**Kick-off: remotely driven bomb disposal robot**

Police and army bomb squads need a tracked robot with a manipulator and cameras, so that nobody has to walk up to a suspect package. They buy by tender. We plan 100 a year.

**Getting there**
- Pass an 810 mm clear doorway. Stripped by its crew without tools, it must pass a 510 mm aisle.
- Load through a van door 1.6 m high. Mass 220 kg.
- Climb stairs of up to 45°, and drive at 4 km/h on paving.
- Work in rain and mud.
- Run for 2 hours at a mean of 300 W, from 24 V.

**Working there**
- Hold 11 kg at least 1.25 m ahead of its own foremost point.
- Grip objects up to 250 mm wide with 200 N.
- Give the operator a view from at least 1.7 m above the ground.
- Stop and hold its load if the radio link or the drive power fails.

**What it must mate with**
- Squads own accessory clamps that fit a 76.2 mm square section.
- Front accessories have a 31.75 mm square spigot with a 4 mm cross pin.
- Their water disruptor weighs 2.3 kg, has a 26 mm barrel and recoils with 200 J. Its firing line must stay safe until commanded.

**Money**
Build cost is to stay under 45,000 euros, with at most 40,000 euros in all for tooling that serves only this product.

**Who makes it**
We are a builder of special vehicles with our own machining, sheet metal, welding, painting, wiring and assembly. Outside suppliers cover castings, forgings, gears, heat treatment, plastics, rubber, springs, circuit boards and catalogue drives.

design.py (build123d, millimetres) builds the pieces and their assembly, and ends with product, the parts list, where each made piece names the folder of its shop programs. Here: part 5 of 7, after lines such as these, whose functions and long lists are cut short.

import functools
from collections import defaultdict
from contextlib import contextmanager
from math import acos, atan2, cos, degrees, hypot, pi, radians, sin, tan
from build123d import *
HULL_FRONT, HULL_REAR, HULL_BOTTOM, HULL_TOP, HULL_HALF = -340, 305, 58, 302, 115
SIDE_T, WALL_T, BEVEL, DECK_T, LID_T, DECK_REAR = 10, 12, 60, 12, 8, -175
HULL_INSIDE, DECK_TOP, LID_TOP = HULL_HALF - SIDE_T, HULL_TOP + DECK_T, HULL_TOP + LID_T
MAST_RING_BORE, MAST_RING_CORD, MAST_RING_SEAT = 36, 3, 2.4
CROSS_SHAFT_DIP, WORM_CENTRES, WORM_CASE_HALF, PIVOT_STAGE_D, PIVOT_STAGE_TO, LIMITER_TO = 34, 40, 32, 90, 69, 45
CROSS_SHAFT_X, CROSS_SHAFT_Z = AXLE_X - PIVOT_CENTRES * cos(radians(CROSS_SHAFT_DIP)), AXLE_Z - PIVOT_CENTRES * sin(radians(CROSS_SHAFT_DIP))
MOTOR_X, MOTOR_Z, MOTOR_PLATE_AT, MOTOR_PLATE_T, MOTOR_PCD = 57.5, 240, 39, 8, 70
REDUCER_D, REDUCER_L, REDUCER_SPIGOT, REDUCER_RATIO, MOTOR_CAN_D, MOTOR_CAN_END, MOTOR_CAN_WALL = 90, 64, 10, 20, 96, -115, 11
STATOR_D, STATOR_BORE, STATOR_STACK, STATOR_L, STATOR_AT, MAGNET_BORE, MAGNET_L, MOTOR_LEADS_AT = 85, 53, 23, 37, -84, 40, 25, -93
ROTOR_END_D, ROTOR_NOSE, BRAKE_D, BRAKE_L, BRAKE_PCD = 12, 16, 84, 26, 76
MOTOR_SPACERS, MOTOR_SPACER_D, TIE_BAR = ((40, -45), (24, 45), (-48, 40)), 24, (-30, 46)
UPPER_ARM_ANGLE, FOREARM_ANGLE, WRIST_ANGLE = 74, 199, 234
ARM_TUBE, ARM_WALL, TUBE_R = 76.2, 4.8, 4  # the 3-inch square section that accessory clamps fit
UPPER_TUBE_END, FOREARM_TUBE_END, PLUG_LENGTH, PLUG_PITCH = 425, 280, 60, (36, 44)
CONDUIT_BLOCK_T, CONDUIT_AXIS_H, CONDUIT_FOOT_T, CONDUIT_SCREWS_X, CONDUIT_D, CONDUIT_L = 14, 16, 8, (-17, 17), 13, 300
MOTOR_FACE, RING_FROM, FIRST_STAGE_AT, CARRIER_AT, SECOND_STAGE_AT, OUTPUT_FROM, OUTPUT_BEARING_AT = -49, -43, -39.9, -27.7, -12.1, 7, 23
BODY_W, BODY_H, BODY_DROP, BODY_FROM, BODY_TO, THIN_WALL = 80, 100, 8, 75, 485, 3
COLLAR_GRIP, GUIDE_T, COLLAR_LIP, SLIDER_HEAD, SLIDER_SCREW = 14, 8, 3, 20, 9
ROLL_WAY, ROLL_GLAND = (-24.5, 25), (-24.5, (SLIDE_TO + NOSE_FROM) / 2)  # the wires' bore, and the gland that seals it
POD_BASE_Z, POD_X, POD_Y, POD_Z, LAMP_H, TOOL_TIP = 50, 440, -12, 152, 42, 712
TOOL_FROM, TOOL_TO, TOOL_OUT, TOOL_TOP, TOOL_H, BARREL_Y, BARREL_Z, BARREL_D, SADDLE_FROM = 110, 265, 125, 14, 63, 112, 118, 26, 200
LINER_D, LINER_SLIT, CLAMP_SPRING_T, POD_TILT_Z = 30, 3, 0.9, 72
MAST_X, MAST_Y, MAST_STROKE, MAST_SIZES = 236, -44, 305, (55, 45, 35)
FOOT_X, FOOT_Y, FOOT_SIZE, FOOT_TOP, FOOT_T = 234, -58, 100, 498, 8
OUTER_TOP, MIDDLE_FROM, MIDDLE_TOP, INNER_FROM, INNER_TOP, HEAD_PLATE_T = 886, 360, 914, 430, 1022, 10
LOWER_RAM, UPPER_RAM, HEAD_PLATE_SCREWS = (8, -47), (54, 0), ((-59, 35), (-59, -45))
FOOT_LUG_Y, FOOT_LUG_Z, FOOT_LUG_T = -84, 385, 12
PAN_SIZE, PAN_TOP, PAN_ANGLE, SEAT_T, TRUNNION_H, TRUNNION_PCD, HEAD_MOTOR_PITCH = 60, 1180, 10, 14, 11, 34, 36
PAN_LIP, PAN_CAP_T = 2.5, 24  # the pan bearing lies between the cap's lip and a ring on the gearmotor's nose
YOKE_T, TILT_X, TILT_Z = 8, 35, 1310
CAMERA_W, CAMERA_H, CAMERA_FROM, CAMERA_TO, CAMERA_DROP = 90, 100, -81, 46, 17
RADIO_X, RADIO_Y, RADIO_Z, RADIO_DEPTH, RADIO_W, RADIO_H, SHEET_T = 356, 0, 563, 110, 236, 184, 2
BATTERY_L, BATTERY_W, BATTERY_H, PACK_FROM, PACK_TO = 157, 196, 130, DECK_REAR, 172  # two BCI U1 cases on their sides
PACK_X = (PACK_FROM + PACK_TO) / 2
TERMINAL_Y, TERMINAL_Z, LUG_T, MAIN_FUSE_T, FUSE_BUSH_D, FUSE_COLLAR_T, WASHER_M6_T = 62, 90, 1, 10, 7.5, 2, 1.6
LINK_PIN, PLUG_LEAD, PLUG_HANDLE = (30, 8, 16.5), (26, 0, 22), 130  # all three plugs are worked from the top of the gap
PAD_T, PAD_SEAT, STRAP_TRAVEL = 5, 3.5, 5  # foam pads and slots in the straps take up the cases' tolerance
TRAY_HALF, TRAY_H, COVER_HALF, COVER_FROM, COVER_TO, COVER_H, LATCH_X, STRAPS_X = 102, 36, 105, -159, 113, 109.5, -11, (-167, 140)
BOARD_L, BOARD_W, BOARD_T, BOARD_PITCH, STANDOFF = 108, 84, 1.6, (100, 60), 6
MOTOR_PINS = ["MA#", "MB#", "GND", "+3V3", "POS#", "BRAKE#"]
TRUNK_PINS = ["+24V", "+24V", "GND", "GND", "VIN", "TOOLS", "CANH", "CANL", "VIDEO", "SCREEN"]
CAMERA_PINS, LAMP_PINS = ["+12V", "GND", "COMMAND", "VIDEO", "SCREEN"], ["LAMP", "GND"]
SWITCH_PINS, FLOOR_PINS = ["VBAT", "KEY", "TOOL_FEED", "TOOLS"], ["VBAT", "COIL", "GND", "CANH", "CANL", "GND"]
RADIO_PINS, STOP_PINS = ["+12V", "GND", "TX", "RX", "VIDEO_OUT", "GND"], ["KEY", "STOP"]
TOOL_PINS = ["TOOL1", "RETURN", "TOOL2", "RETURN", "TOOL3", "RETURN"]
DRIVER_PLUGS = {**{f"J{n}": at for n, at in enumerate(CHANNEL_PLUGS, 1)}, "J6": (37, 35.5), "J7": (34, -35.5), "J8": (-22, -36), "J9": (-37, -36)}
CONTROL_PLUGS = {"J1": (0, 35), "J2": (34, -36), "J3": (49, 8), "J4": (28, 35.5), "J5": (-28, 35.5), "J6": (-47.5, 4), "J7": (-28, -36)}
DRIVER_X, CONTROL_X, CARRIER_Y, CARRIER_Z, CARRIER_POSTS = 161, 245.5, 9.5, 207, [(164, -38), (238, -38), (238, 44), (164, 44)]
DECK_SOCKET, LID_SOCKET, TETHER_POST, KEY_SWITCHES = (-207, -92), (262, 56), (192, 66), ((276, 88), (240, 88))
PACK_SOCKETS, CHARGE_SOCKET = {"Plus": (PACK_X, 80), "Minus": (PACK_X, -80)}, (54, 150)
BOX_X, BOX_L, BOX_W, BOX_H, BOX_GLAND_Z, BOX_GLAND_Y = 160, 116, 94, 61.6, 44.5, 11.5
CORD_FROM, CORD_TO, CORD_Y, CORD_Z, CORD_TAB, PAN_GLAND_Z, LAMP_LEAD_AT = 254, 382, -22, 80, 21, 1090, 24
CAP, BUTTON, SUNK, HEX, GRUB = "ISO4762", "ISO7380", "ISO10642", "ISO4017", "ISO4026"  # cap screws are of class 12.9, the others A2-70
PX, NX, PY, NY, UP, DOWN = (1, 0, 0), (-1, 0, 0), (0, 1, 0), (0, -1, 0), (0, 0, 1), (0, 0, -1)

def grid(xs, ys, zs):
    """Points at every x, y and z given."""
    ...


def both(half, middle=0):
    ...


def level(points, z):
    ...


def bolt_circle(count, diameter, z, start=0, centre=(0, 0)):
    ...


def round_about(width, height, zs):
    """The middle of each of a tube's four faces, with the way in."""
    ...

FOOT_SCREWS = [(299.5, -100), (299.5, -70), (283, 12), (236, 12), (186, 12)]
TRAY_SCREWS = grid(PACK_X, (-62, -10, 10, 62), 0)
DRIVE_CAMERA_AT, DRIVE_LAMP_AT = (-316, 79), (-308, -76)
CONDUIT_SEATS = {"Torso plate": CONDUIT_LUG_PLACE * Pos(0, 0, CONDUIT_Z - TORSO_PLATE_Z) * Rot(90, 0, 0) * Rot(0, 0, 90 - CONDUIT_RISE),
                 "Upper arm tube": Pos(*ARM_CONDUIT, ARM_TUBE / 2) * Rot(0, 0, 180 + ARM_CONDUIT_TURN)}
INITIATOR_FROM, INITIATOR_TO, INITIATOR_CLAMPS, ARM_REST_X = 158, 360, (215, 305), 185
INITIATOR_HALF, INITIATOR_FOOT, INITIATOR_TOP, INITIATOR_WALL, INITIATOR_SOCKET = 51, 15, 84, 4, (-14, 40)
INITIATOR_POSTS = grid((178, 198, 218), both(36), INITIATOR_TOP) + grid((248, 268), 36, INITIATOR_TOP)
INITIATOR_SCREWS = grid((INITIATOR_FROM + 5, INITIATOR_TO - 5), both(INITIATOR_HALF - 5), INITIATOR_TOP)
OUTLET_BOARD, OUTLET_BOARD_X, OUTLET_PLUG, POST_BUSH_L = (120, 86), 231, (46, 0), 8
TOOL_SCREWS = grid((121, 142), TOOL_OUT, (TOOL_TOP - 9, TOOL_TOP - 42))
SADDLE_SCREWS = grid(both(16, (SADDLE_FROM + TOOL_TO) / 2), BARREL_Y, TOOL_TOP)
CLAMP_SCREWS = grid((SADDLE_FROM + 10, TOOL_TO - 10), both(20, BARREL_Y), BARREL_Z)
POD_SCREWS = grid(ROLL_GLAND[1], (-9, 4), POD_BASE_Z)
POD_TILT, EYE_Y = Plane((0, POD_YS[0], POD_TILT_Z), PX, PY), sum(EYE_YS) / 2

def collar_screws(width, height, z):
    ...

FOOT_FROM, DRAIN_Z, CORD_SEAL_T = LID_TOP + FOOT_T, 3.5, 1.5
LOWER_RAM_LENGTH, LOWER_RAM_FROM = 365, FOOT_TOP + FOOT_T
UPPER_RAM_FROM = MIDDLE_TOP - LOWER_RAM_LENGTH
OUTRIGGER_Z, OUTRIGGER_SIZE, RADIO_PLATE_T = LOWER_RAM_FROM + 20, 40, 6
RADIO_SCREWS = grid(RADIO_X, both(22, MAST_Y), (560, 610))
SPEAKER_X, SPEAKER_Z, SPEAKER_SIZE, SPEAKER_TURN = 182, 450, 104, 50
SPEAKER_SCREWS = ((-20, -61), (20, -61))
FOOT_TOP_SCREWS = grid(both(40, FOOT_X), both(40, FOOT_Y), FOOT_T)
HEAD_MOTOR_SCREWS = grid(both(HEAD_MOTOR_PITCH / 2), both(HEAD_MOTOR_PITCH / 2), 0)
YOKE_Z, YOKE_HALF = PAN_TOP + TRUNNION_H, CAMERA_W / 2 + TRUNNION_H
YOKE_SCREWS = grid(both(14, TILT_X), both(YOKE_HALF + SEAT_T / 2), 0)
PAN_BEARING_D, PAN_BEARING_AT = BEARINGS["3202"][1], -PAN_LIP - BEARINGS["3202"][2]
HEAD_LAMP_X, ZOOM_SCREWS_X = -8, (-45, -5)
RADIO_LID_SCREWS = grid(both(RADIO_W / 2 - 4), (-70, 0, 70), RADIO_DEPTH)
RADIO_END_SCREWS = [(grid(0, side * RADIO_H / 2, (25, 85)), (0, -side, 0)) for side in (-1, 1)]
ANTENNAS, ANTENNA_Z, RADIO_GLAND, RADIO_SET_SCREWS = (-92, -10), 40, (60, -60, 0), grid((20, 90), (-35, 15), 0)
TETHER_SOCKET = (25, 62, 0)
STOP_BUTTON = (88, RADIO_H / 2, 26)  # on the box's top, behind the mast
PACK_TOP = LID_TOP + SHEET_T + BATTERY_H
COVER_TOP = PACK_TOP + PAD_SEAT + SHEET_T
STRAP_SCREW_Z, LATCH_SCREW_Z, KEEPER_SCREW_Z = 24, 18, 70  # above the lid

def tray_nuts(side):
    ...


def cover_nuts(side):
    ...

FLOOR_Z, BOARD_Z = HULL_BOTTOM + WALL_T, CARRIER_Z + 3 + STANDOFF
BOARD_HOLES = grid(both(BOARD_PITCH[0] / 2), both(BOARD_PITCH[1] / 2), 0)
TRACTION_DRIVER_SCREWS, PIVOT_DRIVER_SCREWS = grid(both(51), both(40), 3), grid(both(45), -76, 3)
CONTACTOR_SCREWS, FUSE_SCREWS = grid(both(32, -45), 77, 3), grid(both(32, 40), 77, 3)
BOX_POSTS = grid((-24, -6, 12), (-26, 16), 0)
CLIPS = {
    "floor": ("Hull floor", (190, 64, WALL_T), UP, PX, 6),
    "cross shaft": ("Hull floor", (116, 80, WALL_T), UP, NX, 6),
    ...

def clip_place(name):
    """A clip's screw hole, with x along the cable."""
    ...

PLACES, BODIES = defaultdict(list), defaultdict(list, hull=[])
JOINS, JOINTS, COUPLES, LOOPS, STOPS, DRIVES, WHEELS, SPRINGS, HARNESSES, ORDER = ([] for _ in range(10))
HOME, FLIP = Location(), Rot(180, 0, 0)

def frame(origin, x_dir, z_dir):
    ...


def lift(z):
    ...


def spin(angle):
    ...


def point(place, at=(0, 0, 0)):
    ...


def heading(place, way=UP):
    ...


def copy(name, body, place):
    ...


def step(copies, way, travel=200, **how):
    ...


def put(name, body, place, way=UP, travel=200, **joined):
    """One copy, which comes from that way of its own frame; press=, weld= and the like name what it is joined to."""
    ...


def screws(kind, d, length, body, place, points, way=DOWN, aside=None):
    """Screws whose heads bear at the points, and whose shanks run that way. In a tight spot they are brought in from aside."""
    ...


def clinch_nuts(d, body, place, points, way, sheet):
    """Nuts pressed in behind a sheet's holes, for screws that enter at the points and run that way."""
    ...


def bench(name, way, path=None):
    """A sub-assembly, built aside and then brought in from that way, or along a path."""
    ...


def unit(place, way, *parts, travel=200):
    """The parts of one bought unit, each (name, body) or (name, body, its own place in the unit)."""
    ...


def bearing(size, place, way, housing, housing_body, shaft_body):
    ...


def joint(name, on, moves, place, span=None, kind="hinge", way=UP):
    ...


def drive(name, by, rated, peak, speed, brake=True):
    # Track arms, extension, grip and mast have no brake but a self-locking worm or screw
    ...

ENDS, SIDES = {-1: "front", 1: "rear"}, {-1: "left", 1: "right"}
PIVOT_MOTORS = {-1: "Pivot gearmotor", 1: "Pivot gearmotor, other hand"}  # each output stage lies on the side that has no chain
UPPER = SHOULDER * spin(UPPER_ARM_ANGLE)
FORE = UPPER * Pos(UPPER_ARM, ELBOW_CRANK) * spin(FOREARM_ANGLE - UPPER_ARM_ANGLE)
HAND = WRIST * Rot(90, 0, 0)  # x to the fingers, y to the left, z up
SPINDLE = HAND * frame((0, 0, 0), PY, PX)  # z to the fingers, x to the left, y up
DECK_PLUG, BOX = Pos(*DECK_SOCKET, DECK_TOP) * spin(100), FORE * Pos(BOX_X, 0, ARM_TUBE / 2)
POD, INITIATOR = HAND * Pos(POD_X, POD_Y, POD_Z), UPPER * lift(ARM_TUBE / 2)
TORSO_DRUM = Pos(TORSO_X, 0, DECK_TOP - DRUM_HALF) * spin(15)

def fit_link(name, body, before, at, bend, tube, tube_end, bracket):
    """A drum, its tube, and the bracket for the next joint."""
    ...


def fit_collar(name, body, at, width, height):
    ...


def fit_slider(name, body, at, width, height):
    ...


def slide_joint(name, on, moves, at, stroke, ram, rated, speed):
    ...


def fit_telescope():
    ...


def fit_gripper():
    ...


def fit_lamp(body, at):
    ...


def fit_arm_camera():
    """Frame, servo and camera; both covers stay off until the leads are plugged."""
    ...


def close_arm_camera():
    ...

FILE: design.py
def fit_accessories():
    fit_gland("roll gland", "Gland M12", "slide", HAND * Pos(ROLL_GLAND[1], ROLL_GLAND[0], POD_BASE_Z))
    with bench("arm camera", heading(HAND)):
        head = fit_arm_camera()
        put("Arm camera post", "slide", HAND * Pos(POD_X, POD_Y, POD_BASE_Z + 8), DOWN)
        screws(BUTTON, 4, 12, "slide", POD, grid(both(22), 0, -6), UP)
        put("Arm camera bracket", "slide", HAND * lift(POD_BASE_Z), DOWN)
        screws(SUNK, 5, 16, "slide", HAND, grid(both(10, POD_X), POD_Y, POD_BASE_Z), UP)
    screws(CAP, 6, 16, "slide", HAND, level(POD_SCREWS, POD_BASE_Z + 8))
    joint("arm camera tilt", "slide", "arm camera", POD * POD_TILT.location, (-30, 50))  # at 31 it looks between the fingertips
    drive("arm camera tilt", head, 1.5, 2.5, 30, brake=False)
    fit_telescope_cord()
    close_arm_camera()
    put("Tool mount", "wrist", HAND, PY)
    screws(CAP, 8, 35, "wrist", HAND, [(x, BODY_W / 2 + 18, z) for x, _, z in TOOL_SCREWS], NY)
    fit_clip("wrist", "wrist")
    close_forearm_box()
    put("Tool saddle", "wrist", HAND)
    screws(CAP, 6, 35, "wrist", HAND, level(SADDLE_SCREWS, TOOL_TOP - 22), UP, (0, 0, -40))
    with bench("tool", heading(HAND)):
        tool = unit(SPINDLE * Pos(BARREL_Y, BARREL_Z), PY, ("Disruptor", "wrist"), ("Disruptor cap", "wrist", lift(TOOL_TIP)))
        put("Tool liner", "wrist", SPINDLE * Pos(BARREL_Y, BARREL_Z), travel=530, clamp=tool[0])
    put("Tool clamp", "wrist", HAND)
    for p in level(CLAMP_SCREWS, BARREL_Z + 22):
        put("Clamp washer", "wrist", HAND * Pos(*p), travel=20)
    screws(CAP, 6, 35, "wrist", HAND, level(CLAMP_SCREWS, BARREL_Z + 22 + CLAMP_SPRING_T))
    put("Laser sight", "wrist", HAND * Pos(0, TOOL_OUT), PY)
    screws(BUTTON, 4, 12, "wrist", HAND, grid((170, 200), TOOL_OUT + 4, -32), NY)
    half = ARM_TUBE / 2
    put("Arm rest", "upper arm", UPPER * frame((ARM_REST_X, half, 0), PX, PY))
    with bench("initiator case", heading(UPPER)):
        put("Initiator case", "upper arm", INITIATOR)
        put("Initiator socket", "upper arm", INITIATOR * frame((INITIATOR_FROM, *INITIATOR_SOCKET), PY, NX))
    for x in INITIATOR_CLAMPS:
        put("Accessory clamp bar", "upper arm", UPPER * Pos(x, 0, -half - 6), DOWN, clamp="Upper arm tube-1")  # two screws squeeze the tube between bar and box
    screws(CAP, 5, 90, "upper arm", UPPER, grid(INITIATOR_CLAMPS, both(44), -half - 6), UP)
    with bench("initiator lid", heading(UPPER)):
        put("Initiator lid", "upper arm", INITIATOR)
        for p in INITIATOR_POSTS:
            put("Red binding post" if p[0] == 218 else "Black binding post", "upper arm", INITIATOR * Pos(*p), travel=30)
        put("Outlet board", "upper arm", INITIATOR * Pos(OUTLET_BOARD_X, 0, INITIATOR_TOP - POST_BUSH_L) * FLIP, travel=30)
        for p in INITIATOR_POSTS:
            put("Binding post nut", "upper arm", INITIATOR * Pos(*p) * lift(-POST_BUSH_L - BOARD_T) * FLIP, travel=20)
    screws(CAP, 3, 12, "upper arm", INITIATOR, INITIATOR_SCREWS)


def fit_arm():
    motor = fit_link("shoulder", "upper arm", "torso", UPPER, UPPER_ARM_ANGLE, "Upper arm tube", UPPER_TUBE_END, "Elbow bracket")
    joint("shoulder", "torso", "upper arm", UPPER, (13 - UPPER_ARM_ANGLE, 223 - UPPER_ARM_ANGLE))
    drive("shoulder", motor, 590, 700, 6.7)
    bend = FOREARM_ANGLE - UPPER_ARM_ANGLE
    motor = fit_link("elbow", "forearm", "upper arm", FORE, bend, "Forearm tube", FOREARM_TUBE_END, "Wrist bracket")
    joint("elbow", "upper arm", "forearm", FORE, (-10 - bend, 170 - bend))
    drive("elbow", motor, 355, 420, 9)
    fit_telescope()
    fit_gripper()
    fit_forearm_box()
    fit_accessories()


MAST = Pos(MAST_X, MAST_Y, 0)
YOKE = MAST * spin(PAN_ANGLE)
CAMERA = YOKE * frame((TILT_X, 0, TILT_Z - CAMERA_DROP), PY, PX)  # z to the rear, x to the right, y up
RADIO = frame((RADIO_X, RADIO_Y, RADIO_Z), PY, PX)
SPEAKER = frame((SPEAKER_X, FOOT_Y - FOOT_SIZE / 2, SPEAKER_Z), PX, NY) * spin(SPEAKER_TURN)


def fit_head_motor(name, gearmotor, on, moves, face, turn=0):
    motor = unit(face, DOWN, (gearmotor, on), (f"{gearmotor} shaft", moves, spin(turn)))
    screws(BUTTON, 3, 8, on, face, level(HEAD_MOTOR_SCREWS, -3), UP)
    drive(name, motor, 3, 5, 30, brake=False)  # held by the friction of 600:1


def fit_head():
    seat = MAST * lift(PAN_TOP)
    fit_gland("pan gland", "Conduit gland", "mast top", MAST * frame((0, -PAN_SIZE / 2, PAN_GLAND_Z), PX, NY), "Gland nut M16", THIN_WALL)
    put("Pan housing plug", "mast top", MAST * frame((0, PAN_SIZE / 2, PAN_GLAND_Z), PX, PY), press="Pan housing-1")
    with bench("pan drive", UP):
        cap = put("Pan cap", "mast top", seat)
        inner = bearing("3202", seat * lift(PAN_BEARING_AT), DOWN, cap, "mast top", "yoke")
        put("Pan spindle", "yoke", YOKE * lift(PAN_TOP), press=inner)
        put("Pan circlip", "yoke", seat * lift(PAN_BEARING_AT - 1), DOWN)
        put("Pan bearing ring", "mast top", seat * lift(-PAN_CAP_T), DOWN)
        fit_head_motor("camera pan", "Pan gearmotor", "mast top", "yoke", seat * lift(-PAN_CAP_T), PAN_ANGLE)
        screws(GRUB, 4, 16, "yoke", YOKE, [(0, 19, PAN_TOP + 7)], NY)
    for points, way in round_about(PAN_SIZE, PAN_SIZE, PAN_TOP - 10):
        screws(BUTTON, 3, 8, "mast top", MAST, points, way)
    put("Yoke base", "yoke", YOKE * lift(YOKE_Z))
    screws(SUNK, 4, 16, "yoke", YOKE, bolt_circle(4, TRUNNION_PCD, YOKE_Z + YOKE_T, 45))
    seats = {side: YOKE * frame((TILT_X, side * YOKE_HALF, TILT_Z), (side, 0, 0), (0, -side, 0)) for side in SIDES}
    with bench("mast camera", UP):
        housing = put("Camera housing", "camera", CAMERA)
        put("Lamp grommet", "camera", CAMERA * frame((0, CAMERA_H / 2, LAMP_LEAD_AT), PX, NY), DOWN, press=housing)
        trunnions = {}
        for side, at in seats.items():
            trunnions[side] = put("Trunnion", "camera", at, DOWN)
            screws(BUTTON, 4, 10, "camera", at, bolt_circle(4, TRUNNION_PCD, TRUNNION_H + THIN_WALL, 45))
        put("Zoom camera", "camera", CAMERA, DOWN)
        screws(BUTTON, 4, 8, "camera", CAMERA, grid(0, -CAMERA_H / 2, ZOOM_SCREWS_X), PY)
        with bench("camera front", heading(CAMERA, DOWN)):
            front = put("Camera front", "camera", CAMERA * lift(CAMERA_FROM))
            put("Camera window", "camera", CAMERA * lift(CAMERA_FROM), glue=front)  # silicone
        put("Camera back", "camera", CAMERA * lift(CAMERA_TO) * Rot(0, 180, 0), DOWN)
        for points, way in round_about(CAMERA_W, CAMERA_H, (CAMERA_FROM + 5, CAMERA_TO - 5)):
            screws(BUTTON, 3, 8, "camera", CAMERA, points, way)
        fit_lamp("camera", CAMERA * frame((0, CAMERA_H / 2, HEAD_LAMP_X), DOWN, PY))
        for side, at in seats.items():
            with bench(f"{SIDES[side]} yoke arm", heading(at, DOWN)):
                arm = put("Yoke arm", "yoke", at)
                JOINS.append([bearing("6002", at * lift(-9), UP, arm, "yoke", "camera"), trunnions[side], "press"])
        fit_head_motor("camera tilt", "Head gearmotor", "yoke", "camera", seats[-1] * lift(-SEAT_T))
        screws(GRUB, 4, 16, "camera", seats[-1], [(0, 19, 7)], NY)
    screws(BUTTON, 5, 20, "yoke", YOKE, level(YOKE_SCREWS, YOKE_Z), UP)
    fit_gland("camera gland", "Thin gland", "camera", CAMERA * lift(CAMERA_TO + 4))
    fit_clip("yoke", "yoke")
    joint("camera pan", "mast top", "yoke", seat, both(180, -PAN_ANGLE))
    joint("camera tilt", "yoke", "camera", seats[-1], (-90, 90))


def fit_mast_tubes():
    with bench("mast foot", UP):  # TIG fillets
        base = put("Mast base", "hull", lift(LID_TOP))
        tube = put("Outer mast tube", "hull", MAST, weld=base)
        foot = put("Mast foot", "hull", Pos(FOOT_X, FOOT_Y), weld=base)
        lug = frame((FOOT_X + FOOT_SIZE / 2, FOOT_LUG_Y, FOOT_LUG_Z), PY, PX)
        put("Mast foot lug", "hull", lug, weld=foot)
        top = put("Mast foot top", "hull", lift(FOOT_TOP), weld=[foot, tube])
        outrigger = put("Radio outrigger", "hull", frame((0, MAST_Y, OUTRIGGER_Z), PY, PX), weld=[top, tube])
        put("Radio plate", "hull", frame((RADIO_X - RADIO_PLATE_T, 0, 0), PY, PX), weld=outrigger)
        screws(CAP, 8, 10, "hull", lug, [(0, 0, FOOT_LUG_T)])
        screws(BUTTON, 5, 10, "hull", lift(FOOT_TOP), FOOT_TOP_SCREWS)
        lower = unit(MAST * Pos(*LOWER_RAM, LOWER_RAM_FROM), UP, ("Lower mast actuator", "hull"), ("Lower mast actuator rod", "mast middle"))
        screws(CAP, 6, 20, "hull", MAST, [(*LOWER_RAM, FOOT_TOP)], UP)
    with bench("middle mast tube", UP):
        put("Middle mast tube", "mast middle", MAST)
        fit_slider("Lower mast", "mast middle", MAST * lift(MIDDLE_FROM), MAST_SIZES[1], MAST_SIZES[1])
    fit_collar("Lower mast", "hull", MAST * lift(OUTER_TOP), MAST_SIZES[0], MAST_SIZES[0])
    collar = MAST * lift(MIDDLE_TOP)
    with bench("inner mast tube", UP):
        with bench("head weldment", UP):  # TIG fillets
            plate = put("Head plate", "mast top", MAST * lift(INNER_TOP))
            put("Inner mast tube", "mast top", MAST, DOWN, weld=plate)
            put("Pan housing", "mast top", MAST, weld=plate)
        screws(CAP, 6, 10, "mast top", MAST, level(HEAD_PLATE_SCREWS, INNER_TOP + HEAD_PLATE_T))
        # The actuator is clamped as it points, and never turns. With the lower stage run up, it drops out for service.
        with bench("upper mast drive", None, path=[(0, 0, -700)]):
            put("Upper mast collar", "mast middle", collar)
            upper = unit(MAST * Pos(*UPPER_RAM, UPPER_RAM_FROM) * spin(90), DOWN, ("Upper mast actuator", "mast middle"), ("Upper mast actuator rod", "mast top"))
            put("Actuator lock nut", "mast middle", collar * Pos(*UPPER_RAM, GUIDE_T + COLLAR_LIP))
        put("Upper mast guide", "mast middle", collar, DOWN, 700)
        screws(CAP, 6, 25, "mast top", MAST, [(*UPPER_RAM, INNER_TOP + HEAD_PLATE_T)])
        fit_slider("Upper mast", "mast top", MAST * lift(INNER_FROM), MAST_SIZES[2], MAST_SIZES[2])
        cord = unit(MAST, DOWN, ("Mast cord", "hull", lift(FOOT_FROM + 12)), ("Mast cord foot", "hull", lift(FOOT_FROM)), ("Mast cord end", "mast top", lift(INNER_TOP) * FLIP), travel=700)
        put("Gland nut M20", "mast top", MAST * lift(INNER_TOP + HEAD_PLATE_T))
        put("Mast cord washer", "hull", MAST * lift(FOOT_FROM), DOWN)  # keeps the rain that runs down the tubes out of the hull
    for points, way in collar_screws(MAST_SIZES[1] + 8, MAST_SIZES[1], -COLLAR_GRIP / 2):
        screws(BUTTON, 3, 8, "mast middle", collar, points, way)
    screws(CAP, 6, 25, "mast middle", collar, [(*LOWER_RAM, GUIDE_T + COLLAR_LIP)])
    put("Gland nut M20", "hull", MAST * lift(LID_TOP) * FLIP)
    SPRINGS.append({"copy": cord[0], "from": ["hull", point(MAST * lift(FOOT_FROM + 12))], "to": ["mast top", point(MAST * lift(INNER_TOP - 12))]})
    slide_joint("mast lower stage", "hull", "mast middle", MAST * lift(OUTER_TOP), MAST_STROKE, lower, 200, 12.5)
    slide_joint("mast upper stage", "mast middle", "mast top", collar, MAST_STROKE, upper, 200, 12.5)


def fit_mast():
    put("Mast O-ring", "hull", MAST * lift(LID_TOP - MAST_RING_SEAT / 2), travel=20)
    with bench("mast", UP):
        fit_mast_tubes()
    for p in FOOT_SCREWS:
        put("Washer M5", "hull", Pos(*p, FOOT_FROM), travel=20)
    screws(CAP, 5, 16, "hull", HOME, level(FOOT_SCREWS, FOOT_FROM + 1))
    fit_head()
    put("Speaker", "hull", SPEAKER)
    screws(BUTTON, 4, 8, "hull", SPEAKER, level(SPEAKER_SCREWS, 3))


def fit_radio_box():
    with bench("radio box", PX):
        clinch_nuts(4, "hull", RADIO, [clip_place("radio box").position], UP, put("Radio box", "hull", RADIO))
    screws(BUTTON, 6, 8, "hull", Pos(SHEET_T, 0, 0), RADIO_SCREWS, NX)
    for name, x in zip(("Data antenna", "Video antenna"), ANTENNAS):
        foot = Pos(*point(RADIO, (x, RADIO_H / 2, ANTENNA_Z)))
        put(name, "hull", foot)
        put("Bulkhead nut", "hull", foot * lift(-SHEET_T - 6), DOWN, 20)
    fit_radio_electrics()
    for x in both(RADIO_W / 2 - 4):
        put("Radio box end", "hull", RADIO * frame((x, 0, 0), UP, NX), PX)
        for points, way in RADIO_END_SCREWS:
            screws(BUTTON, 3, 8, "hull", RADIO * Pos(x, 0), points, way)
    put("Radio box lid", "hull", RADIO * lift(RADIO_DEPTH))
    screws(BUTTON, 3, 8, "hull", RADIO, level(RADIO_LID_SCREWS, RADIO_DEPTH + 3))


# The rear battery lies on its other side, so that each pole faces plain case, and the pack's plus and minus lie at opposite ends of the gap.
BATTERIES = Pos(PACK_FROM + BATTERY_L, 0, LID_TOP + SHEET_T), Pos(PACK_TO - BATTERY_L, 0, PACK_TOP) * Rot(0, 180, 0)
# Each pole: its battery, its side, the way its lead leaves, and the thickness of what lies under its lug
POLES = {"Plus": (0, 1, NY, MAIN_FUSE_T), "front link": (0, -1, PY, 0), "rear link": (1, 1, NY, 0), "Minus": (1, -1, DOWN, 0)}
PACK_PLUGS = {name: Pos(x, y, LID_TOP) * spin(-90 if y > 0 else 90) for name, (x, y) in PACK_SOCKETS.items()}
FEED_PLUGS = {name: at * lift(3 - LID_T) * FLIP for name, at in PACK_PLUGS.items()}


def pole_frame(name):
    k, side, out, _ = POLES[name]
    return BATTERIES[k] * frame((0, side * TERMINAL_Y, TERMINAL_Z), out, PX)


LINK_PLUG = pole_frame("front link") * frame(LINK_PIN, PX, PY)


def fit_pole(name):
    """Each battery gets its own leads and boots on the bench. It goes in alone and is plugged up, so that no tool goes between the batteries."""
    at, under = pole_frame(name), POLES[name][3]
    head = under + LUG_T
    if under:  # the bush parts the bolt from lug and fuse, so that the fuse is the only way
        put("Main fuse", "hull", at, travel=20)
        put("Fuse bush", "hull", at * lift(head) * FLIP, DOWN, 20)
        put("Washer M6", "hull", at * lift(head + FUSE_COLLAR_T), travel=20)
        head += FUSE_COLLAR_T + WASHER_M6_T
    if name == "front link":
        put("Link socket", "hull", at, travel=20)
    bolt = screws(HEX, 6, 25 if under else 10, "hull", at, [(0, 0, head)])
    put("Fuse boot" if under else "Terminal boot", "hull", at, travel=30, press=bolt)


def fit_batteries():
    tray = lift(LID_TOP)
    with bench("battery tray", UP):
        sheet = put("Battery tray", "hull", tray)
        for side in SIDES:
            clinch_nuts(3, "hull", tray, tray_nuts(side), (0, -side, 0), sheet)
    spacer = put("Battery spacer", "hull", tray * lift(SHEET_T))
    for x, out in ((PACK_FROM + BATTERY_L + PAD_SEAT, NX), (PACK_TO - BATTERY_L - PAD_SEAT, PX)):
        put("Battery pad", "hull", tray * frame((x, 0, SHEET_T + 5), UP, out), travel=20, glue=spacer)
    screws(BUTTON, 5, 10, "hull", tray, level(TRAY_SCREWS[::3], SHEET_T))
    screws(BUTTON, 5, 20, "hull", tray, level(TRAY_SCREWS[1:3], SHEET_T + 10))
    for k, (at, end) in enumerate(zip(BATTERIES, PACK_PLUGS)):
        with bench(f"battery {k + 1}", UP):
            put("Battery", "hull", at)
            for name in [name for name in POLES if POLES[name][0] == k]:
                fit_pole(name)
        plug = copy(f"{end} plug", "hull", PACK_PLUGS[end])
        step([plug], None, path=[[0, 0, TRAY_H], heading(PACK_PLUGS[end], (-60, 0, 0))])
        JOINS.append([plug, f"{end} socket-1", "press"])
        put("Battery strap", "hull", Pos(STRAPS_X[k], 0, PACK_TOP + 1) * FLIP, DOWN)
    put("Link plug", "hull", LINK_PLUG, travel=40, press="Link socket-1")
    for side in SIDES:
        screws(BUTTON, 3, 5, "hull", tray, grid(STRAPS_X, side * (TRAY_HALF + 1), STRAP_SCREW_Z), (0, -side, 0))
    with bench("battery cover", UP):
        cover = lift(COVER_TOP) * FLIP
        sheet = put("Battery cover", "hull", cover)
        for x, y, z in grid(both(100, LATCH_X), both(48), SHEET_T):
            put("Battery pad", "hull", cover * Pos(x, y, z), glue=sheet)
        for side in SIDES:
            clinch_nuts(3, "hull", cover, cover_nuts(side), (0, -side, 0), sheet)
    for side in SIDES:
        wall = frame((LATCH_X, side * TRAY_HALF, LID_TOP), (-side, 0, 0), (0, side, 0))
        keeper = wall * Pos(0, KEEPER_SCREW_Z, COVER_HALF - TRAY_HALF)
        put("Latch keeper", "hull", keeper)
        screws(BUTTON, 3, 6, "hull", keeper, grid(both(5), 0, 2))
        put("Draw latch", "hull", wall)
        screws(BUTTON, 3, 6, "hull", wall, grid(both(5), LATCH_SCREW_Z, 2))


HULL_BOARDS = {name: Pos(x, CARRIER_Y, BOARD_Z) * spin(90) for name, x in (("Driver board", DRIVER_X), ("Control board", CONTROL_X))}
HOLDS = {}


def fit_clip(name, body):
    host, at, out, along, bore = CLIPS[name]
    place = PLACES[host][0] * clip_place(name)
    HOLDS[name] = {"by": put(f"Cable clip {bore}", body, place, travel=20), "at": point(place, (0, bore / 2 + 7, bore / 2 + 1.6)), "along": heading(place, PX)}
    screws(BUTTON, 4, 6, body, place, [(0, 0, 1.5)])


def fit_gland(name, size, body, place, nut=None, wall=SHEET_T):
    HOLDS[name] = {"by": put(size, body, place, travel=20), "at": point(place, (0, 0, 7)), "along": heading(place)}
    if nut:
        put(nut, body, place * lift(-wall) * FLIP, travel=20)


def fit_conduit_end(name, host, body):
    seat = PLACES[host][0] * CONDUIT_SEATS[host]
    with bench(f"{name} conduit end", heading(seat)):
        put("Conduit block", body, seat)
        fit_gland(name, "Shoulder conduit fitting", body, seat * frame((0, CONDUIT_BLOCK_T / 2, CONDUIT_AXIS_H), PX, PY))
    screws(CAP, 4, 12, body, seat, grid(CONDUIT_SCREWS_X, 0, CONDUIT_FOOT_T))


def fit_board(name, body, place):
    for p in BOARD_HOLES:
        put("Board standoff", body, place * Pos(*p) * lift(-STANDOFF))
    put(name, body, place)


def fit_hull_electrics():
    floor = lift(FLOOR_Z)
    for name, feet in (("Traction driver", TRACTION_DRIVER_SCREWS), ("Pivot driver", PIVOT_DRIVER_SCREWS), ("Contactor", CONTACTOR_SCREWS), ("Fuse block", FUSE_SCREWS)):
        put(name, "hull", floor, NY if name == "Pivot driver" else PY)
        screws(BUTTON, 4, 8, "hull", floor, feet)
    for x, y in CARRIER_POSTS:
        put("Carrier post", "hull", Pos(x, y, FLOOR_Z))
        put("Carrier mount", "hull", Pos(x, y, CARRIER_Z - 12))
    put("Board carrier", "hull", lift(CARRIER_Z))
    screws(BUTTON, 4, 8, "hull", HOME, level(CARRIER_POSTS, CARRIER_Z + 3))
    for name, place in HULL_BOARDS.items():
        fit_board(name, "hull", place)
        screws(BUTTON, 3, 6, "hull", place, level(BOARD_HOLES, BOARD_T))


def fit_forearm_box():
    with bench("forearm box", heading(BOX)):
        put("Forearm box", "forearm", BOX * spin(-90))
        fit_gland("box in", "Conduit gland", "forearm", BOX * frame((-BOX_L / 2, 0, BOX_GLAND_Z), PY, NX), "Gland nut M16")
        for name, size, d, y in zip(("box out", "box motor"), ("Gland M16", "Thin gland"), (16, 12), both(BOX_GLAND_Y)):
            fit_gland(name, size, "forearm", BOX * frame((BOX_L / 2, y, BOX_GLAND_Z), PY, PX), f"Gland nut M{d}")
    for p in BOARD_HOLES:
        put("Board standoff", "forearm", BOX * Pos(*p) * lift(SHEET_T))
    put("Driver board", "forearm", BOX * lift(SHEET_T + STANDOFF), PY)
    for p in BOARD_HOLES:
        put("Cover standoff", "forearm", BOX * Pos(*p) * lift(SHEET_T + STANDOFF + BOARD_T))
    for name, body in (("torso", "torso"), ("upper arm", "upper arm"), ("elbow", "upper arm")):
        fit_clip(name, body)
    fit_conduit_end("shoulder", "Upper arm tube", "upper arm")


def close_forearm_box():
    with bench("forearm box cover", heading(BOX)):
        put("Forearm box cover", "forearm", BOX * lift(BOX_H) * FLIP)
        for p in BOX_POSTS:
            put("Outlet post", "forearm", BOX * Pos(*p) * lift(BOX_H), travel=20)
            put("Outlet post nut", "forearm", BOX * Pos(*p) * lift(BOX_H - SHEET_T) * FLIP * spin(30), travel=20)
    screws(BUTTON, 3, 8, "forearm", BOX, level(BOARD_HOLES, BOX_H))


def fit_telescope_cord():
    rear, front = HAND * Pos(CORD_FROM, CORD_Y, BODY_H / 2 - BODY_DROP), HAND * Pos(CORD_TO, CORD_Y, POD_BASE_Z + 8) * spin(180)
    coil, *_ = unit(HOME, PY, ("Telescope cord", "wrist", SPINDLE * Pos(CORD_Y, CORD_Z, CORD_FROM)), ("Rear cord end", "wrist", rear), ("Front cord end", "slide", front))
    for body, place, side in (("wrist", rear, 1), ("slide", front, -1)):
        screws(BUTTON, 3, 6, body, place, [(-10, side * CORD_TAB, 3)])
    SPRINGS.append({"copy": coil, "from": ["wrist", point(HAND, (CORD_FROM, CORD_Y, CORD_Z))], "to": ["slide", point(HAND, (CORD_TO, CORD_Y, CORD_Z))]})


def fit_radio_electrics():
    put("Radio set", "hull", RADIO * lift(SHEET_T))
    screws(BUTTON, 4, 8, "hull", RADIO, RADIO_SET_SCREWS, UP)
    fit_gland("radio gland", "Gland M12", "hull", RADIO * Pos(*RADIO_GLAND) * FLIP, "Gland nut M12")
    for name, nut, at in (("Stop button", "Gland nut M20", RADIO * frame(STOP_BUTTON, PX, PY)), ("Tether socket", "Gland nut M12", RADIO * Pos(*TETHER_SOCKET) * FLIP)):
        put(name, "hull", at, travel=25)
        put(nut, "hull", at * lift(-SHEET_T) * FLIP, travel=22)
    fit_clip("mast foot", "hull")
    fit_clip("radio box", "hull")


# ---------------------------------------------------------------- Harnesses

STANDS_OUT = {"Micro-Fit": 8, "Mini-Fit": 10, "XT60": 14, "XT90": 20, "JST": 3, "ring": 11, "screw": 2, "push-pull": 34, "M23": 64, "SMA": 14}
COLOURS = {"+24V": "red", "GND": "black", "+12V": "orange", "+3V3": "pink", "MA": "brown", "MB": "blue", "CANH": "yellow", "CANL": "green", "VBAT": "red", "BRAKE": "violet"}
FINE, LIGHT, POWER, HEAVY = "AWG26 silicone", "AWG22 silicone", "AWG20 silicone", "25 mm2 silicone"
# A net that starts so runs in one cable with the net on the next pin: its kind and diameter
PAIRED = {"VIDEO": ("75 ohm high-flex micro coax", 1.6), "CANH": ("2x0.14 twisted pair robot cable", 2.2),
          "MIC": ("1x0.14 screened cable", 1.6), "TETHER_A": ("2x0.14 twisted pair robot cable", 2.2)}
# The initiator's lines have a cable of their own. Its screen ends on GND at the board and goes on through the plug's shell, so a chafe trips a fuse.
FIRING_CABLE = "3x0.14 screened FEP robot cable", 2.7
# Three or more light cores between two ends share one FEP jacket: each size's section and its diameter over the insulation, and the colours of DIN 47100
CORE_SIZES, JACKET_T = {FINE: (0.14, 0.87), "AWG24 silicone": (0.25, 1), LIGHT: (0.34, 1.15), POWER: (0.5, 1.35)}, 0.25
CORE_COLOURS = "white brown green yellow grey pink blue red black violet grey-pink red-blue white-green brown-green".split()


def port(on, by, at, out, place=HOME, **more):
    row = more.pop("row", PY if out[1] == 0 else PX)
    return {"on": on, "by": by, "at": point(place, at), "out": heading(place, out), "row": heading(place, row), **more}


def socket(board, ref, threaded_first=False):
    return {"board": board, "ref": ref, "keyed": "numbered sleeve", "fitted_in_place": threaded_first}


def free_from(stop):
    """Where the free wire begins at an end or a hold."""
    if "board" in stop:
        name, number = stop["board"].split("-")
        plugs = {"Driver board": DRIVER_PLUGS, "Control board": CONTROL_PLUGS, "Outlet board": {"J1": OUTLET_PLUG}}[name]
        return Vector(point(PLACES[name][int(number) - 1], (*plugs[stop["ref"]], 18)))
    return Vector(stop["at"]) + (Vector(stop["out"]) * STANDS_OUT.get(stop["by"].split()[0], 0) if "out" in stop and "drawn" not in stop else Vector())


def run(first, *via, place=HOME, length=0, spare=0, cover="braid"):
    """From an end or hold, by points, to the next one. Without a length it is cut to its way."""
    return {"via": [first, length, *(point(place, p) for p in via[:-1]), via[-1]], "spare": spare, **({"cover": cover} if cover else {})}


def wires(first, second, cores, skip=(0, 0)):
    """Cores of (net, size, amps) from pin to like pin, after so many skipped pins at each end."""
    colour = lambda net: next((c for start, c in COLOURS.items() if net.startswith(start)), "white")
    return [[net, f"{first}.{k + skip[0]}", f"{second}.{k + skip[1]}", f"{size} {colour(net)}", amps] for k, (net, size, amps) in enumerate(cores, 1)]


def fan_out(common, *branches):
    """Branches of (end, cores, pins skipped there) that take the pins of one many-way plug in turn."""
    table = []
    for other, cores, *skipped in branches:
        table += wires(other, common, cores, (sum(skipped), len(table)))
    return table


def signals(nets, size=FINE, amps=0.4):
    return [(net, size, amps) for net in nets]


def motor_cores(channel, watts, brake=True):
    nets = [net.replace("#", str(channel)) for net in MOTOR_PINS[:5 + brake]]
    return signals(nets[:2], POWER if watts > 40 else FINE, round(watts / 24, 1)) + signals(nets[2:], amps=0.15)


def trunk_cores(branch=None):
    nets = [f"{net}_{branch}>{net}" if branch and net in ("+24V", "VIDEO", "SCREEN") else net for net in TRUNK_PINS]
    return signals(nets[:4], POWER, 5) + signals(nets[4:5], LIGHT) + signals(nets[5:])


def jacketed(rows):
    """One cable with these wires as its cores."""
    sections, diameters = zip(*(CORE_SIZES[row[3].rsplit(" ", 1)[0]] for row in rows))
    cores = [[net, a.split(".")[1], b.split(".")[1], colour + f" {section} mm2" * (section > min(sections)), amps]
             for (net, a, b, _, amps), colour, section in zip(rows, CORE_COLOURS, sections)]
    return {"kind": f"{len(rows)}x{min(sections)} FEP robot cable", "d": round(max(1.2 * hypot(*diameters), 2 * max(diameters)) + 2 * JACKET_T, 1),
            "from": rows[0][1].split(".")[0], "to": rows[0][2].split(".")[0], "cores": cores}


def harness(name, after, ends, runs, table, breakouts=None, jackets=True):
    holds = {stop: {**HOLDS, **(breakouts or {})}[stop] for r in runs for stop in (r["via"][0], r["via"][-1]) if stop not in ends}
    for stretch in runs:
        (first, length, *points, last), spare = stretch["via"], stretch.pop("spare")
        way = [free_from({**holds, **ends}[first]), *map(Vector, points), free_from({**holds, **ends}[last])]
        stretch["via"][1] = length or round(sum((b - a).length for a, b in zip(way, way[1:])) + spare)
    singles, cables, alike, rows = [], [], {}, iter(table)
    for row in rows:
        firing = row[1].startswith("tool.")
        if kind := FIRING_CABLE if firing else next((kind for start, kind in PAIRED.items() if row[0].startswith(start)), None):
            members = zip((row, *(next(rows) for _ in range(1 + firing))), ("white", "black", "red"))
            cores = [[net, a.split(".")[1], b.split(".")[1], colour, amps if firing else 0.05] for (net, a, b, _, amps), colour in members]
            cables.append({"kind": kind[0], "d": kind[1], "from": row[1].split(".")[0], "to": row[2].split(".")[0], "cores": cores})
        elif jackets and row[3].startswith(tuple(CORE_SIZES)):
            alike.setdefault((row[1].split(".")[0], row[2].split(".")[0]), []).append(row)
        else:
            singles.append(row)
    singles += [row for group in alike.values() if len(group) < 3 for row in group]
    cables += [jacketed(group) for group in alike.values() if len(group) >= 3]
    HARNESSES.append({"name": name, "after": after, "ends": ends, "holds": holds, "runs": runs, "wires": singles, "cables": cables})


CONTROL, HULL_DRIVER, ARM_DRIVER, HULL_OPEN = "Control board-1", "Driver board-1", "Driver board-2", "Hitch socket-1"


def heavy(net):
    return wires("a", "b", [(net, HEAVY, 120)])


def plug_lead(name, place):
    return port(f"{name} plug-1", "lead", PLUG_LEAD, PX, place)


def wire_pack():
    gap = Pos(PACK_X, 0, LID_TOP + SHEET_T)
    pole = lambda name: port(f"Battery-{POLES[name][0] + 1}", "ring M6", (0, 0, 0), PX, pole_frame(name), row=UP)
    fused = port("Main fuse-1", "ring M8", ((8.4 - FUSE_BUSH_D) / 2, 0, MAIN_FUSE_T), PX, pole_frame("Plus"), row=UP)  # its eye lies against the bush
    plug = lambda name: plug_lead(name, PACK_PLUGS[name])
    harness("Battery link", "Link plug-1", {"a": plug_lead("Link", LINK_PLUG), "b": pole("rear link")},
            [run("a", (2, 12, 117), (8, 23, 100), (10, 21, 76), (11, 22, 55), (11, 36, 42), "b", place=gap, spare=2, cover=None)], heavy("MIDDLE"))
    harness("Pack plus", "Plus plug-1", {"a": fused, "b": plug("Plus")},
            [run("a", (-3, 30, 84), (-4, 12, 66), (-4, 11, 44), (-2, 27, 25), "b", place=gap, spare=2, cover=None)], heavy("VBAT"))
    harness("Pack minus", "Minus plug-1", {"a": pole("Minus"), "b": plug("Minus")},
            [run("a", (11, -55, 70), (8, -35, 79), (4, -15, 70), (1, -5, 48), (0, -13, 28), (0, -32, 20), "b", place=gap, spare=3, cover=None)], heavy("GND"))

def wire_power():
    driver = lambda by, x, y=40: port("Traction driver-1", by, (x, y, FLOOR_Z + 30), UP, row=PX, keyed="numbered sleeve")
    driver_end = lambda by, end, y, z=20: port("Traction driver-1", by, (45 * end, y, FLOOR_Z + z), (end, 0, 0), keyed="numbered sleeve")
    pivots = lambda by, x, y: port("Pivot driver-1", by, (x, y, FLOOR_Z + 20), UP, row=PX, keyed="numbered sleeve")
    fuse = lambda x, y=72: port("Fuse block-1", "screw", (x, y, FLOOR_Z + 25), UP)
    contactor = lambda x: port("Contactor-1", "screw", (x, 88, FLOOR_Z + 48), UP)
    inlet = lambda name: plug_lead(f"{name} feed", FEED_PLUGS[name])
    harness("Battery plus", HULL_OPEN, {"a": inlet("Plus"), "b": fuse(56)},
            [run("a", (-1, 26, 280), (0, 10, 256), (0, 22, 228), (3, 48, 204), (10, 74, 178), (34, 92, 156), (54, 82, 128), "b", spare=18, cover=None)], heavy("VBAT"))
    harness("Battery minus", HULL_OPEN, {"a": inlet("Minus"), "b": driver("screw", -10, -40)},
            [run("a", (-1, -26, 280), (0, -10, 256), (0, -22, 228), (-3, -54, 208), (-6, -84, 186), (-9, -82, 155), (-10, -52, 132), "b", spare=12, cover=None)], heavy("GND"))
    harness("Fuse link", "Board carrier-1", {"a": fuse(24), "b": contactor(-30)}, [run("a", (23, 72, 128), (12, 76, 147), (-14, 83, 149), (-28, 87, 134), "b", cover=None)], heavy("VBAT"))
    harness("Drive feed", "Board carrier-1", {"a": contactor(-60), "b": driver("screw", -37)},
            [run("a", (-59, 86, 134), (-54, 75, 148), (-43, 52, 146), (-38, 42, 128), "b", cover=None)], heavy("+24V"))
    harness("Board feed", HULL_OPEN, {"a": {**driver("XT60", 34), "after": "Board carrier-1"}, "b": socket(CONTROL, "J1")},
            [run("a", (40, 41, 145), (95, 42, 178), (111, 40, 215), (114, 40, 266), (160, 30, 287), (203, 14, 281), "b", spare=-12)],
            wires("a", "b", signals(["GND", "+24V"], "AWG12 silicone", 21)))
    harness("Pivot feed", "Board carrier-1", {"a": driver("XT60", 8, -40), "b": pivots("XT60", 8, -88)},
            [run("a", (8, -46, 134), (8, -64, 143), (8, -83, 130), "b", cover=None)], wires("a", "b", signals(["GND", "+24V"], "AWG12 silicone", 17)))
    harness("Pivot bus", "Board carrier-1", {"a": driver("JST XH 3", 30, -40), "b": pivots("JST XH 3", 30, -68)},
            [run("a", (30, -44, 118), (30, -55, 123), (30, -66, 113), "b", cover=None)], wires("a", "b", signals(FLOOR_PINS[3:])))
    for end in ENDS:
        ends = {"motor": port(f"{PIVOT_MOTORS[end]}-1", "lead", (end * (CROSS_SHAFT_X - 32), -WORM_CASE_HALF, CROSS_SHAFT_Z + 42), NY), "driver": pivots("Mini-Fit 2x3", 28 * end, -88)}
        harness(f"{ENDS[end].title()} pivot", "Board carrier-1", ends, [run("motor", (76 * end, -62, 157), (58 * end, -86, 149), (32 * end, -88, 128), "driver")],
                wires("motor", "driver", signals(["MA", "MB"], "AWG16 silicone", 8.3) + signals(["GND", "+5V", "POS"], amps=0.1)))
    harness("Floor signals", HULL_OPEN, {"board": socket(CONTROL, "J3"), "fuse": fuse(34, 89), "can": driver("JST XH 3", 16),
                                         "coil": port("Contactor-1", "JST XH 2", (-28, 63, FLOOR_Z + 48), UP, row=PX)},
            [run("board", (228, 60, 264), (170, 61, 274), (116, 60, 260), (111, 56, 210), (95, 54, 178), "fork"),
             run("fork", (42, 72, 140), (34, 88, 120), "fuse", cover=None), run("fork", (25, 46, 140), "can", cover=None),
             run("fork", (10, 60, 160), (-24, 63, 145), "coil", cover=None)],
            fan_out("board", ("fuse", signals(FLOOR_PINS[:1], LIGHT, 2.3)), ("coil", signals(FLOOR_PINS[1:3])), ("can", signals(FLOOR_PINS[3:]))),
            {"fork": {"at": [65, 54, 162], "along": PX}})
    harness("Charging", HULL_OPEN, {"inlet": port("Charging socket-1", "solder", (HULL_REAR - 20, *CHARGE_SOCKET), NX, pitch=6), "plus": fuse(48, 89), "minus": driver_end("screw", 1, 22)},
            [run("inlet", (262, 56, 140), (245, 62, 100), (225, 64, 78), "floor"), run("floor", (168, 67, 75), (140, 78, 75), "cross shaft", spare=3),
             run("cross shaft", (84, 83, 83), (74, 87, 108), (55, 89, 116), "plus", cover=None), run("cross shaft", (83, 76, 81), (72, 62, 81), (66, 40, 81), (60, 24, 89), "minus", cover=None)],
            fan_out("inlet", ("plus", signals(["VBAT"], "AWG18 silicone", 6)), ("minus", signals(["GND"], "AWG18 silicone", 6))))
    for k, side in ((1, 1), (2, -1)):
        x, y, brake_y = -side * MOTOR_X, side * (MOTOR_PLATE_AT + MOTOR_LEADS_AT), side * (MOTOR_PLATE_AT + MOTOR_CAN_END - 13)
        ends = {"motor": port(f"Traction stator-{k}", "lead", (x, y, MOTOR_Z - STATOR_D / 2), DOWN, row=PX, pitch=1.5),
                "power": {**driver("screw", -32 if side > 0 else -4, -side * 41), "pitch": 7.5}, "sense": {**driver_end("Micro-Fit 2x4", -side, -side * 38), "fitted_in_place": True}}
        harness(f"{SIDES[side].title()} traction", HULL_OPEN, ends,
                [run("motor", *([(-53, -52, 168), (-36, -43, 135)] if side > 0 else [(48, 52, 168), (5, 43, 140)]), "power", cover=None),
                 run("motor", (x - 2 * side, y - 4 * side, 150), (-60 * side, -50 * side, 115), (-62 * side, -42 * side, 94), "sense", spare=6, cover=None)],
                wires("motor", "power", signals(["U", "V", "W"], "6 mm2 silicone", 25))
                + wires("motor", "sense", signals(["GND", "+5V", "HALL_U", "HALL_V", "HALL_W", "HEAT"], amps=0.05), (3, 0)))
        ends = {"brake": port(f"Traction brake-{k}", "lead", (x, brake_y, MOTOR_Z - BRAKE_PCD / 2 + 4), DOWN, row=PX),
                "driver": driver_end("Micro-Fit 2x1", -side, -side * 41, 8)}
        harness(f"{SIDES[side].title()} brake", HULL_OPEN, ends,
                [run("brake", (x, brake_y, 188), (x - 2 * side, -66 * side, 155), (-66 * side, -54 * side, 115), (-70 * side, -48 * side, 84), "driver", cover="twisted")],
                wires("brake", "driver", signals(["BRAKE", "GND"])))


def tie(end, lane):
    """A cable tie on the bar over a traction motor."""
    name = f"{ENDS[end]} tie {lane}"
    HOLDS[name] = {"tie": f"Cable tie bar-{1 if end < 0 else 2}", "at": [end * (MOTOR_X - TIE_BAR[0]), lane, MOTOR_Z + TIE_BAR[1] + 8], "along": PX}
    return name


def wire_hull():
    under_deck = lambda name, x, y: port(name, "lead", (x + 10, y, DECK_TOP), DOWN)
    # Name, socket, far end, cores, the way to the tie bars, the lane over them, and the way on
    leads = [("Torso", "J5", port("Torso gearmotor-1", "lead", (26, 0, MOTOR_FACE - 80), PX, TORSO_DRUM), motor_cores(5, 60),
              [(124, 28, 266), (112, 12, 290)], 10, [(-155, 10, 275), (-172, 14, 220), (-185, 16, 160)]),
             ("Driving camera", "J8", under_deck("Drive camera-1", *DRIVE_CAMERA_AT), signals(CAMERA_PINS),
              [(187, -9, 266), (125, 21, 291)], 21, [(-170, 60, 282), (-250, 88, 276), (-300, 82, 280)]),
             ("Deck lamp", "J9", under_deck("Deck lamp-1", *DRIVE_LAMP_AT), signals(LAMP_PINS),
              [(187, -27, 266), (125, -27, 290)], -27, [(-170, -50, 290), (-235, -78, 280), (-292, -79, 280)])]
    for name, ref, end, cores, way_up, lane, way_on in leads:
        rear, front = tie(1, lane), tie(-1, lane)
        harness(name, "@deck", {"board": socket(HULL_DRIVER, ref, ref in ("J8", "J9")), "unit": end},
                [run("board", *way_up, rear, spare=-3), run(rear, front), run(front, *way_on, "unit", spare=-3)], wires("board", "unit", cores))
    harness("Hull trunk", HULL_OPEN, {"a": socket(CONTROL, "J4"), "b": socket(HULL_DRIVER, "J7")},
            [run("a", (221, 37, 262), (201, 44, 286), (181, 49, 262), "b")], wires("a", "b", trunk_cores("HULL")))
    # Each lead to the lid has a plug, and slack to tilt its front edge up by 100. With the two battery leads pulled, it stands up on its rear edge.
    key = lambda k: port(f"Key switch-{k + 1}", "solder", (*KEY_SWITCHES[k], LID_TOP - 20), DOWN, pitch=6)
    harness("Switches", HOLDS["lid clip"]["by"], {"board": socket(CONTROL, "J2"), "key": key(0), "tools": key(1)},
            [run("board", (283, 34, 256), (286, 0, 256), (286, -30, 268), (286, -22, 290), (285, 10, 296), (274, 22, 298), "lid clip", cover="twisted"),
             run("lid clip", (244, 30, 296), (244, 62, 282), (268, 84, 274), "key", cover="twisted"),
             run("lid clip", (240, 28, 296), (235, 58, 284), (239, 82, 275), "tools", cover="twisted")],
            fan_out("board", ("key", signals(SWITCH_PINS[:2], LIGHT, 2.3)), ("tools", signals(SWITCH_PINS[2:], LIGHT))))
    harness("Arm feed", "@deck", {"deck": port("Bulkhead socket-1", "solder", (*DECK_SOCKET, HULL_TOP), DOWN, row=PX, pitch=0.9),
                                  "trunk": socket(CONTROL, "J5"), "motor": socket(HULL_DRIVER, "J3"), "tool": socket(HULL_DRIVER, "J6")},
            [run("deck", (-202, -88, 272), (-175, -62, 264), (-140, -25, 280), tie(-1, -12)), run(tie(-1, -12), tie(1, -12)),
             run("trunk", (204, -17, 272), (150, -13, 291), tie(1, -12)), run("motor", (124, 0, 266), (112, -10, 290), tie(1, -12)),
             run("tool", (134, 40, 250), (134, 5, 280), (114, -9, 292), tie(1, -12))],
            fan_out("deck", ("trunk", trunk_cores("ARM")), ("motor", motor_cores(3, 120)), ("tool", signals(TOOL_PINS[:3]))))
    harness("Mast feed", HULL_OPEN, {"lid": port("Bulkhead socket-2", "solder", (*LID_SOCKET, LID_TOP - DECK_T), DOWN, pitch=0.9), "radio": socket(CONTROL, "J7"),
                                     "lower": socket(HULL_DRIVER, "J1"), "upper": socket(HULL_DRIVER, "J4")},
            [run("radio", (280, -18, 270), (256, -12, 288), (232, 10, 280), (240, 36, 262), (260, 52, 272), "lid", spare=5),
             run("lower", (132, -25, 256), (165, -6, 250), (225, -4, 248), (266, 4, 250), (276, 30, 258), (264, 52, 274), "lid", spare=5),
             run("upper", (134, 18, 256), (165, 22, 248), (225, 23, 246), (254, 16, 250), (266, 34, 258), (262, 54, 276), "lid", spare=10)],
            fan_out("lid", *zip(("radio", "lower", "upper"), MAST_CORES)))
    harness("Head feed", HULL_OPEN, {"board": socket(CONTROL, "J6"), "cord": port("Mast cord foot-1", "push-pull 18", (0, 0, FOOT_FROM - 15), DOWN, MAST)},
            [run("board", (244, -44, 256), (253, -66, 268), (269, -85, 264), (284, -82, 254), "rear wall"),
             run("rear wall", (286, -45, 250), (271, -28, 246), (265, -4, 240), (248, 6, 236), (232, -8, 234), (232, -30, 236), (236, -43, 250), "cord", length=180)],
            wires("board", "cord", sum(HEAD_CORES, [])))  # its plug comes 100 out of the lid's hole, to meet the mast before that is set down


HEAD_CORES = motor_cores(1, 5, False), motor_cores(2, 5, False), signals(CAMERA_PINS), signals(LAMP_PINS)
MAST_CORES = signals(RADIO_PINS, amps=1) + signals(STOP_PINS, "AWG24 silicone", 0.8), motor_cores(1, 30, False), motor_cores(4, 30, False)
SLIDE_CORES = motor_cores(1, 40), motor_cores(2, 30, False), signals(CAMERA_PINS), signals(LAMP_PINS)


def pod_wires():
    """The servo and the camera share the cord's two pins of 12 V."""
    *drives, eye, lamp = SLIDE_CORES
    used = sum(map(len, drives))
    return (wires("servo", "cord", eye[:3], (0, used)) + wires("camera", "cord", eye[:2], (0, used)) + wires("camera", "cord", eye[3:], (2, used + 3))
            + wires("lamp", "cord", lamp, (0, used + len(eye))))
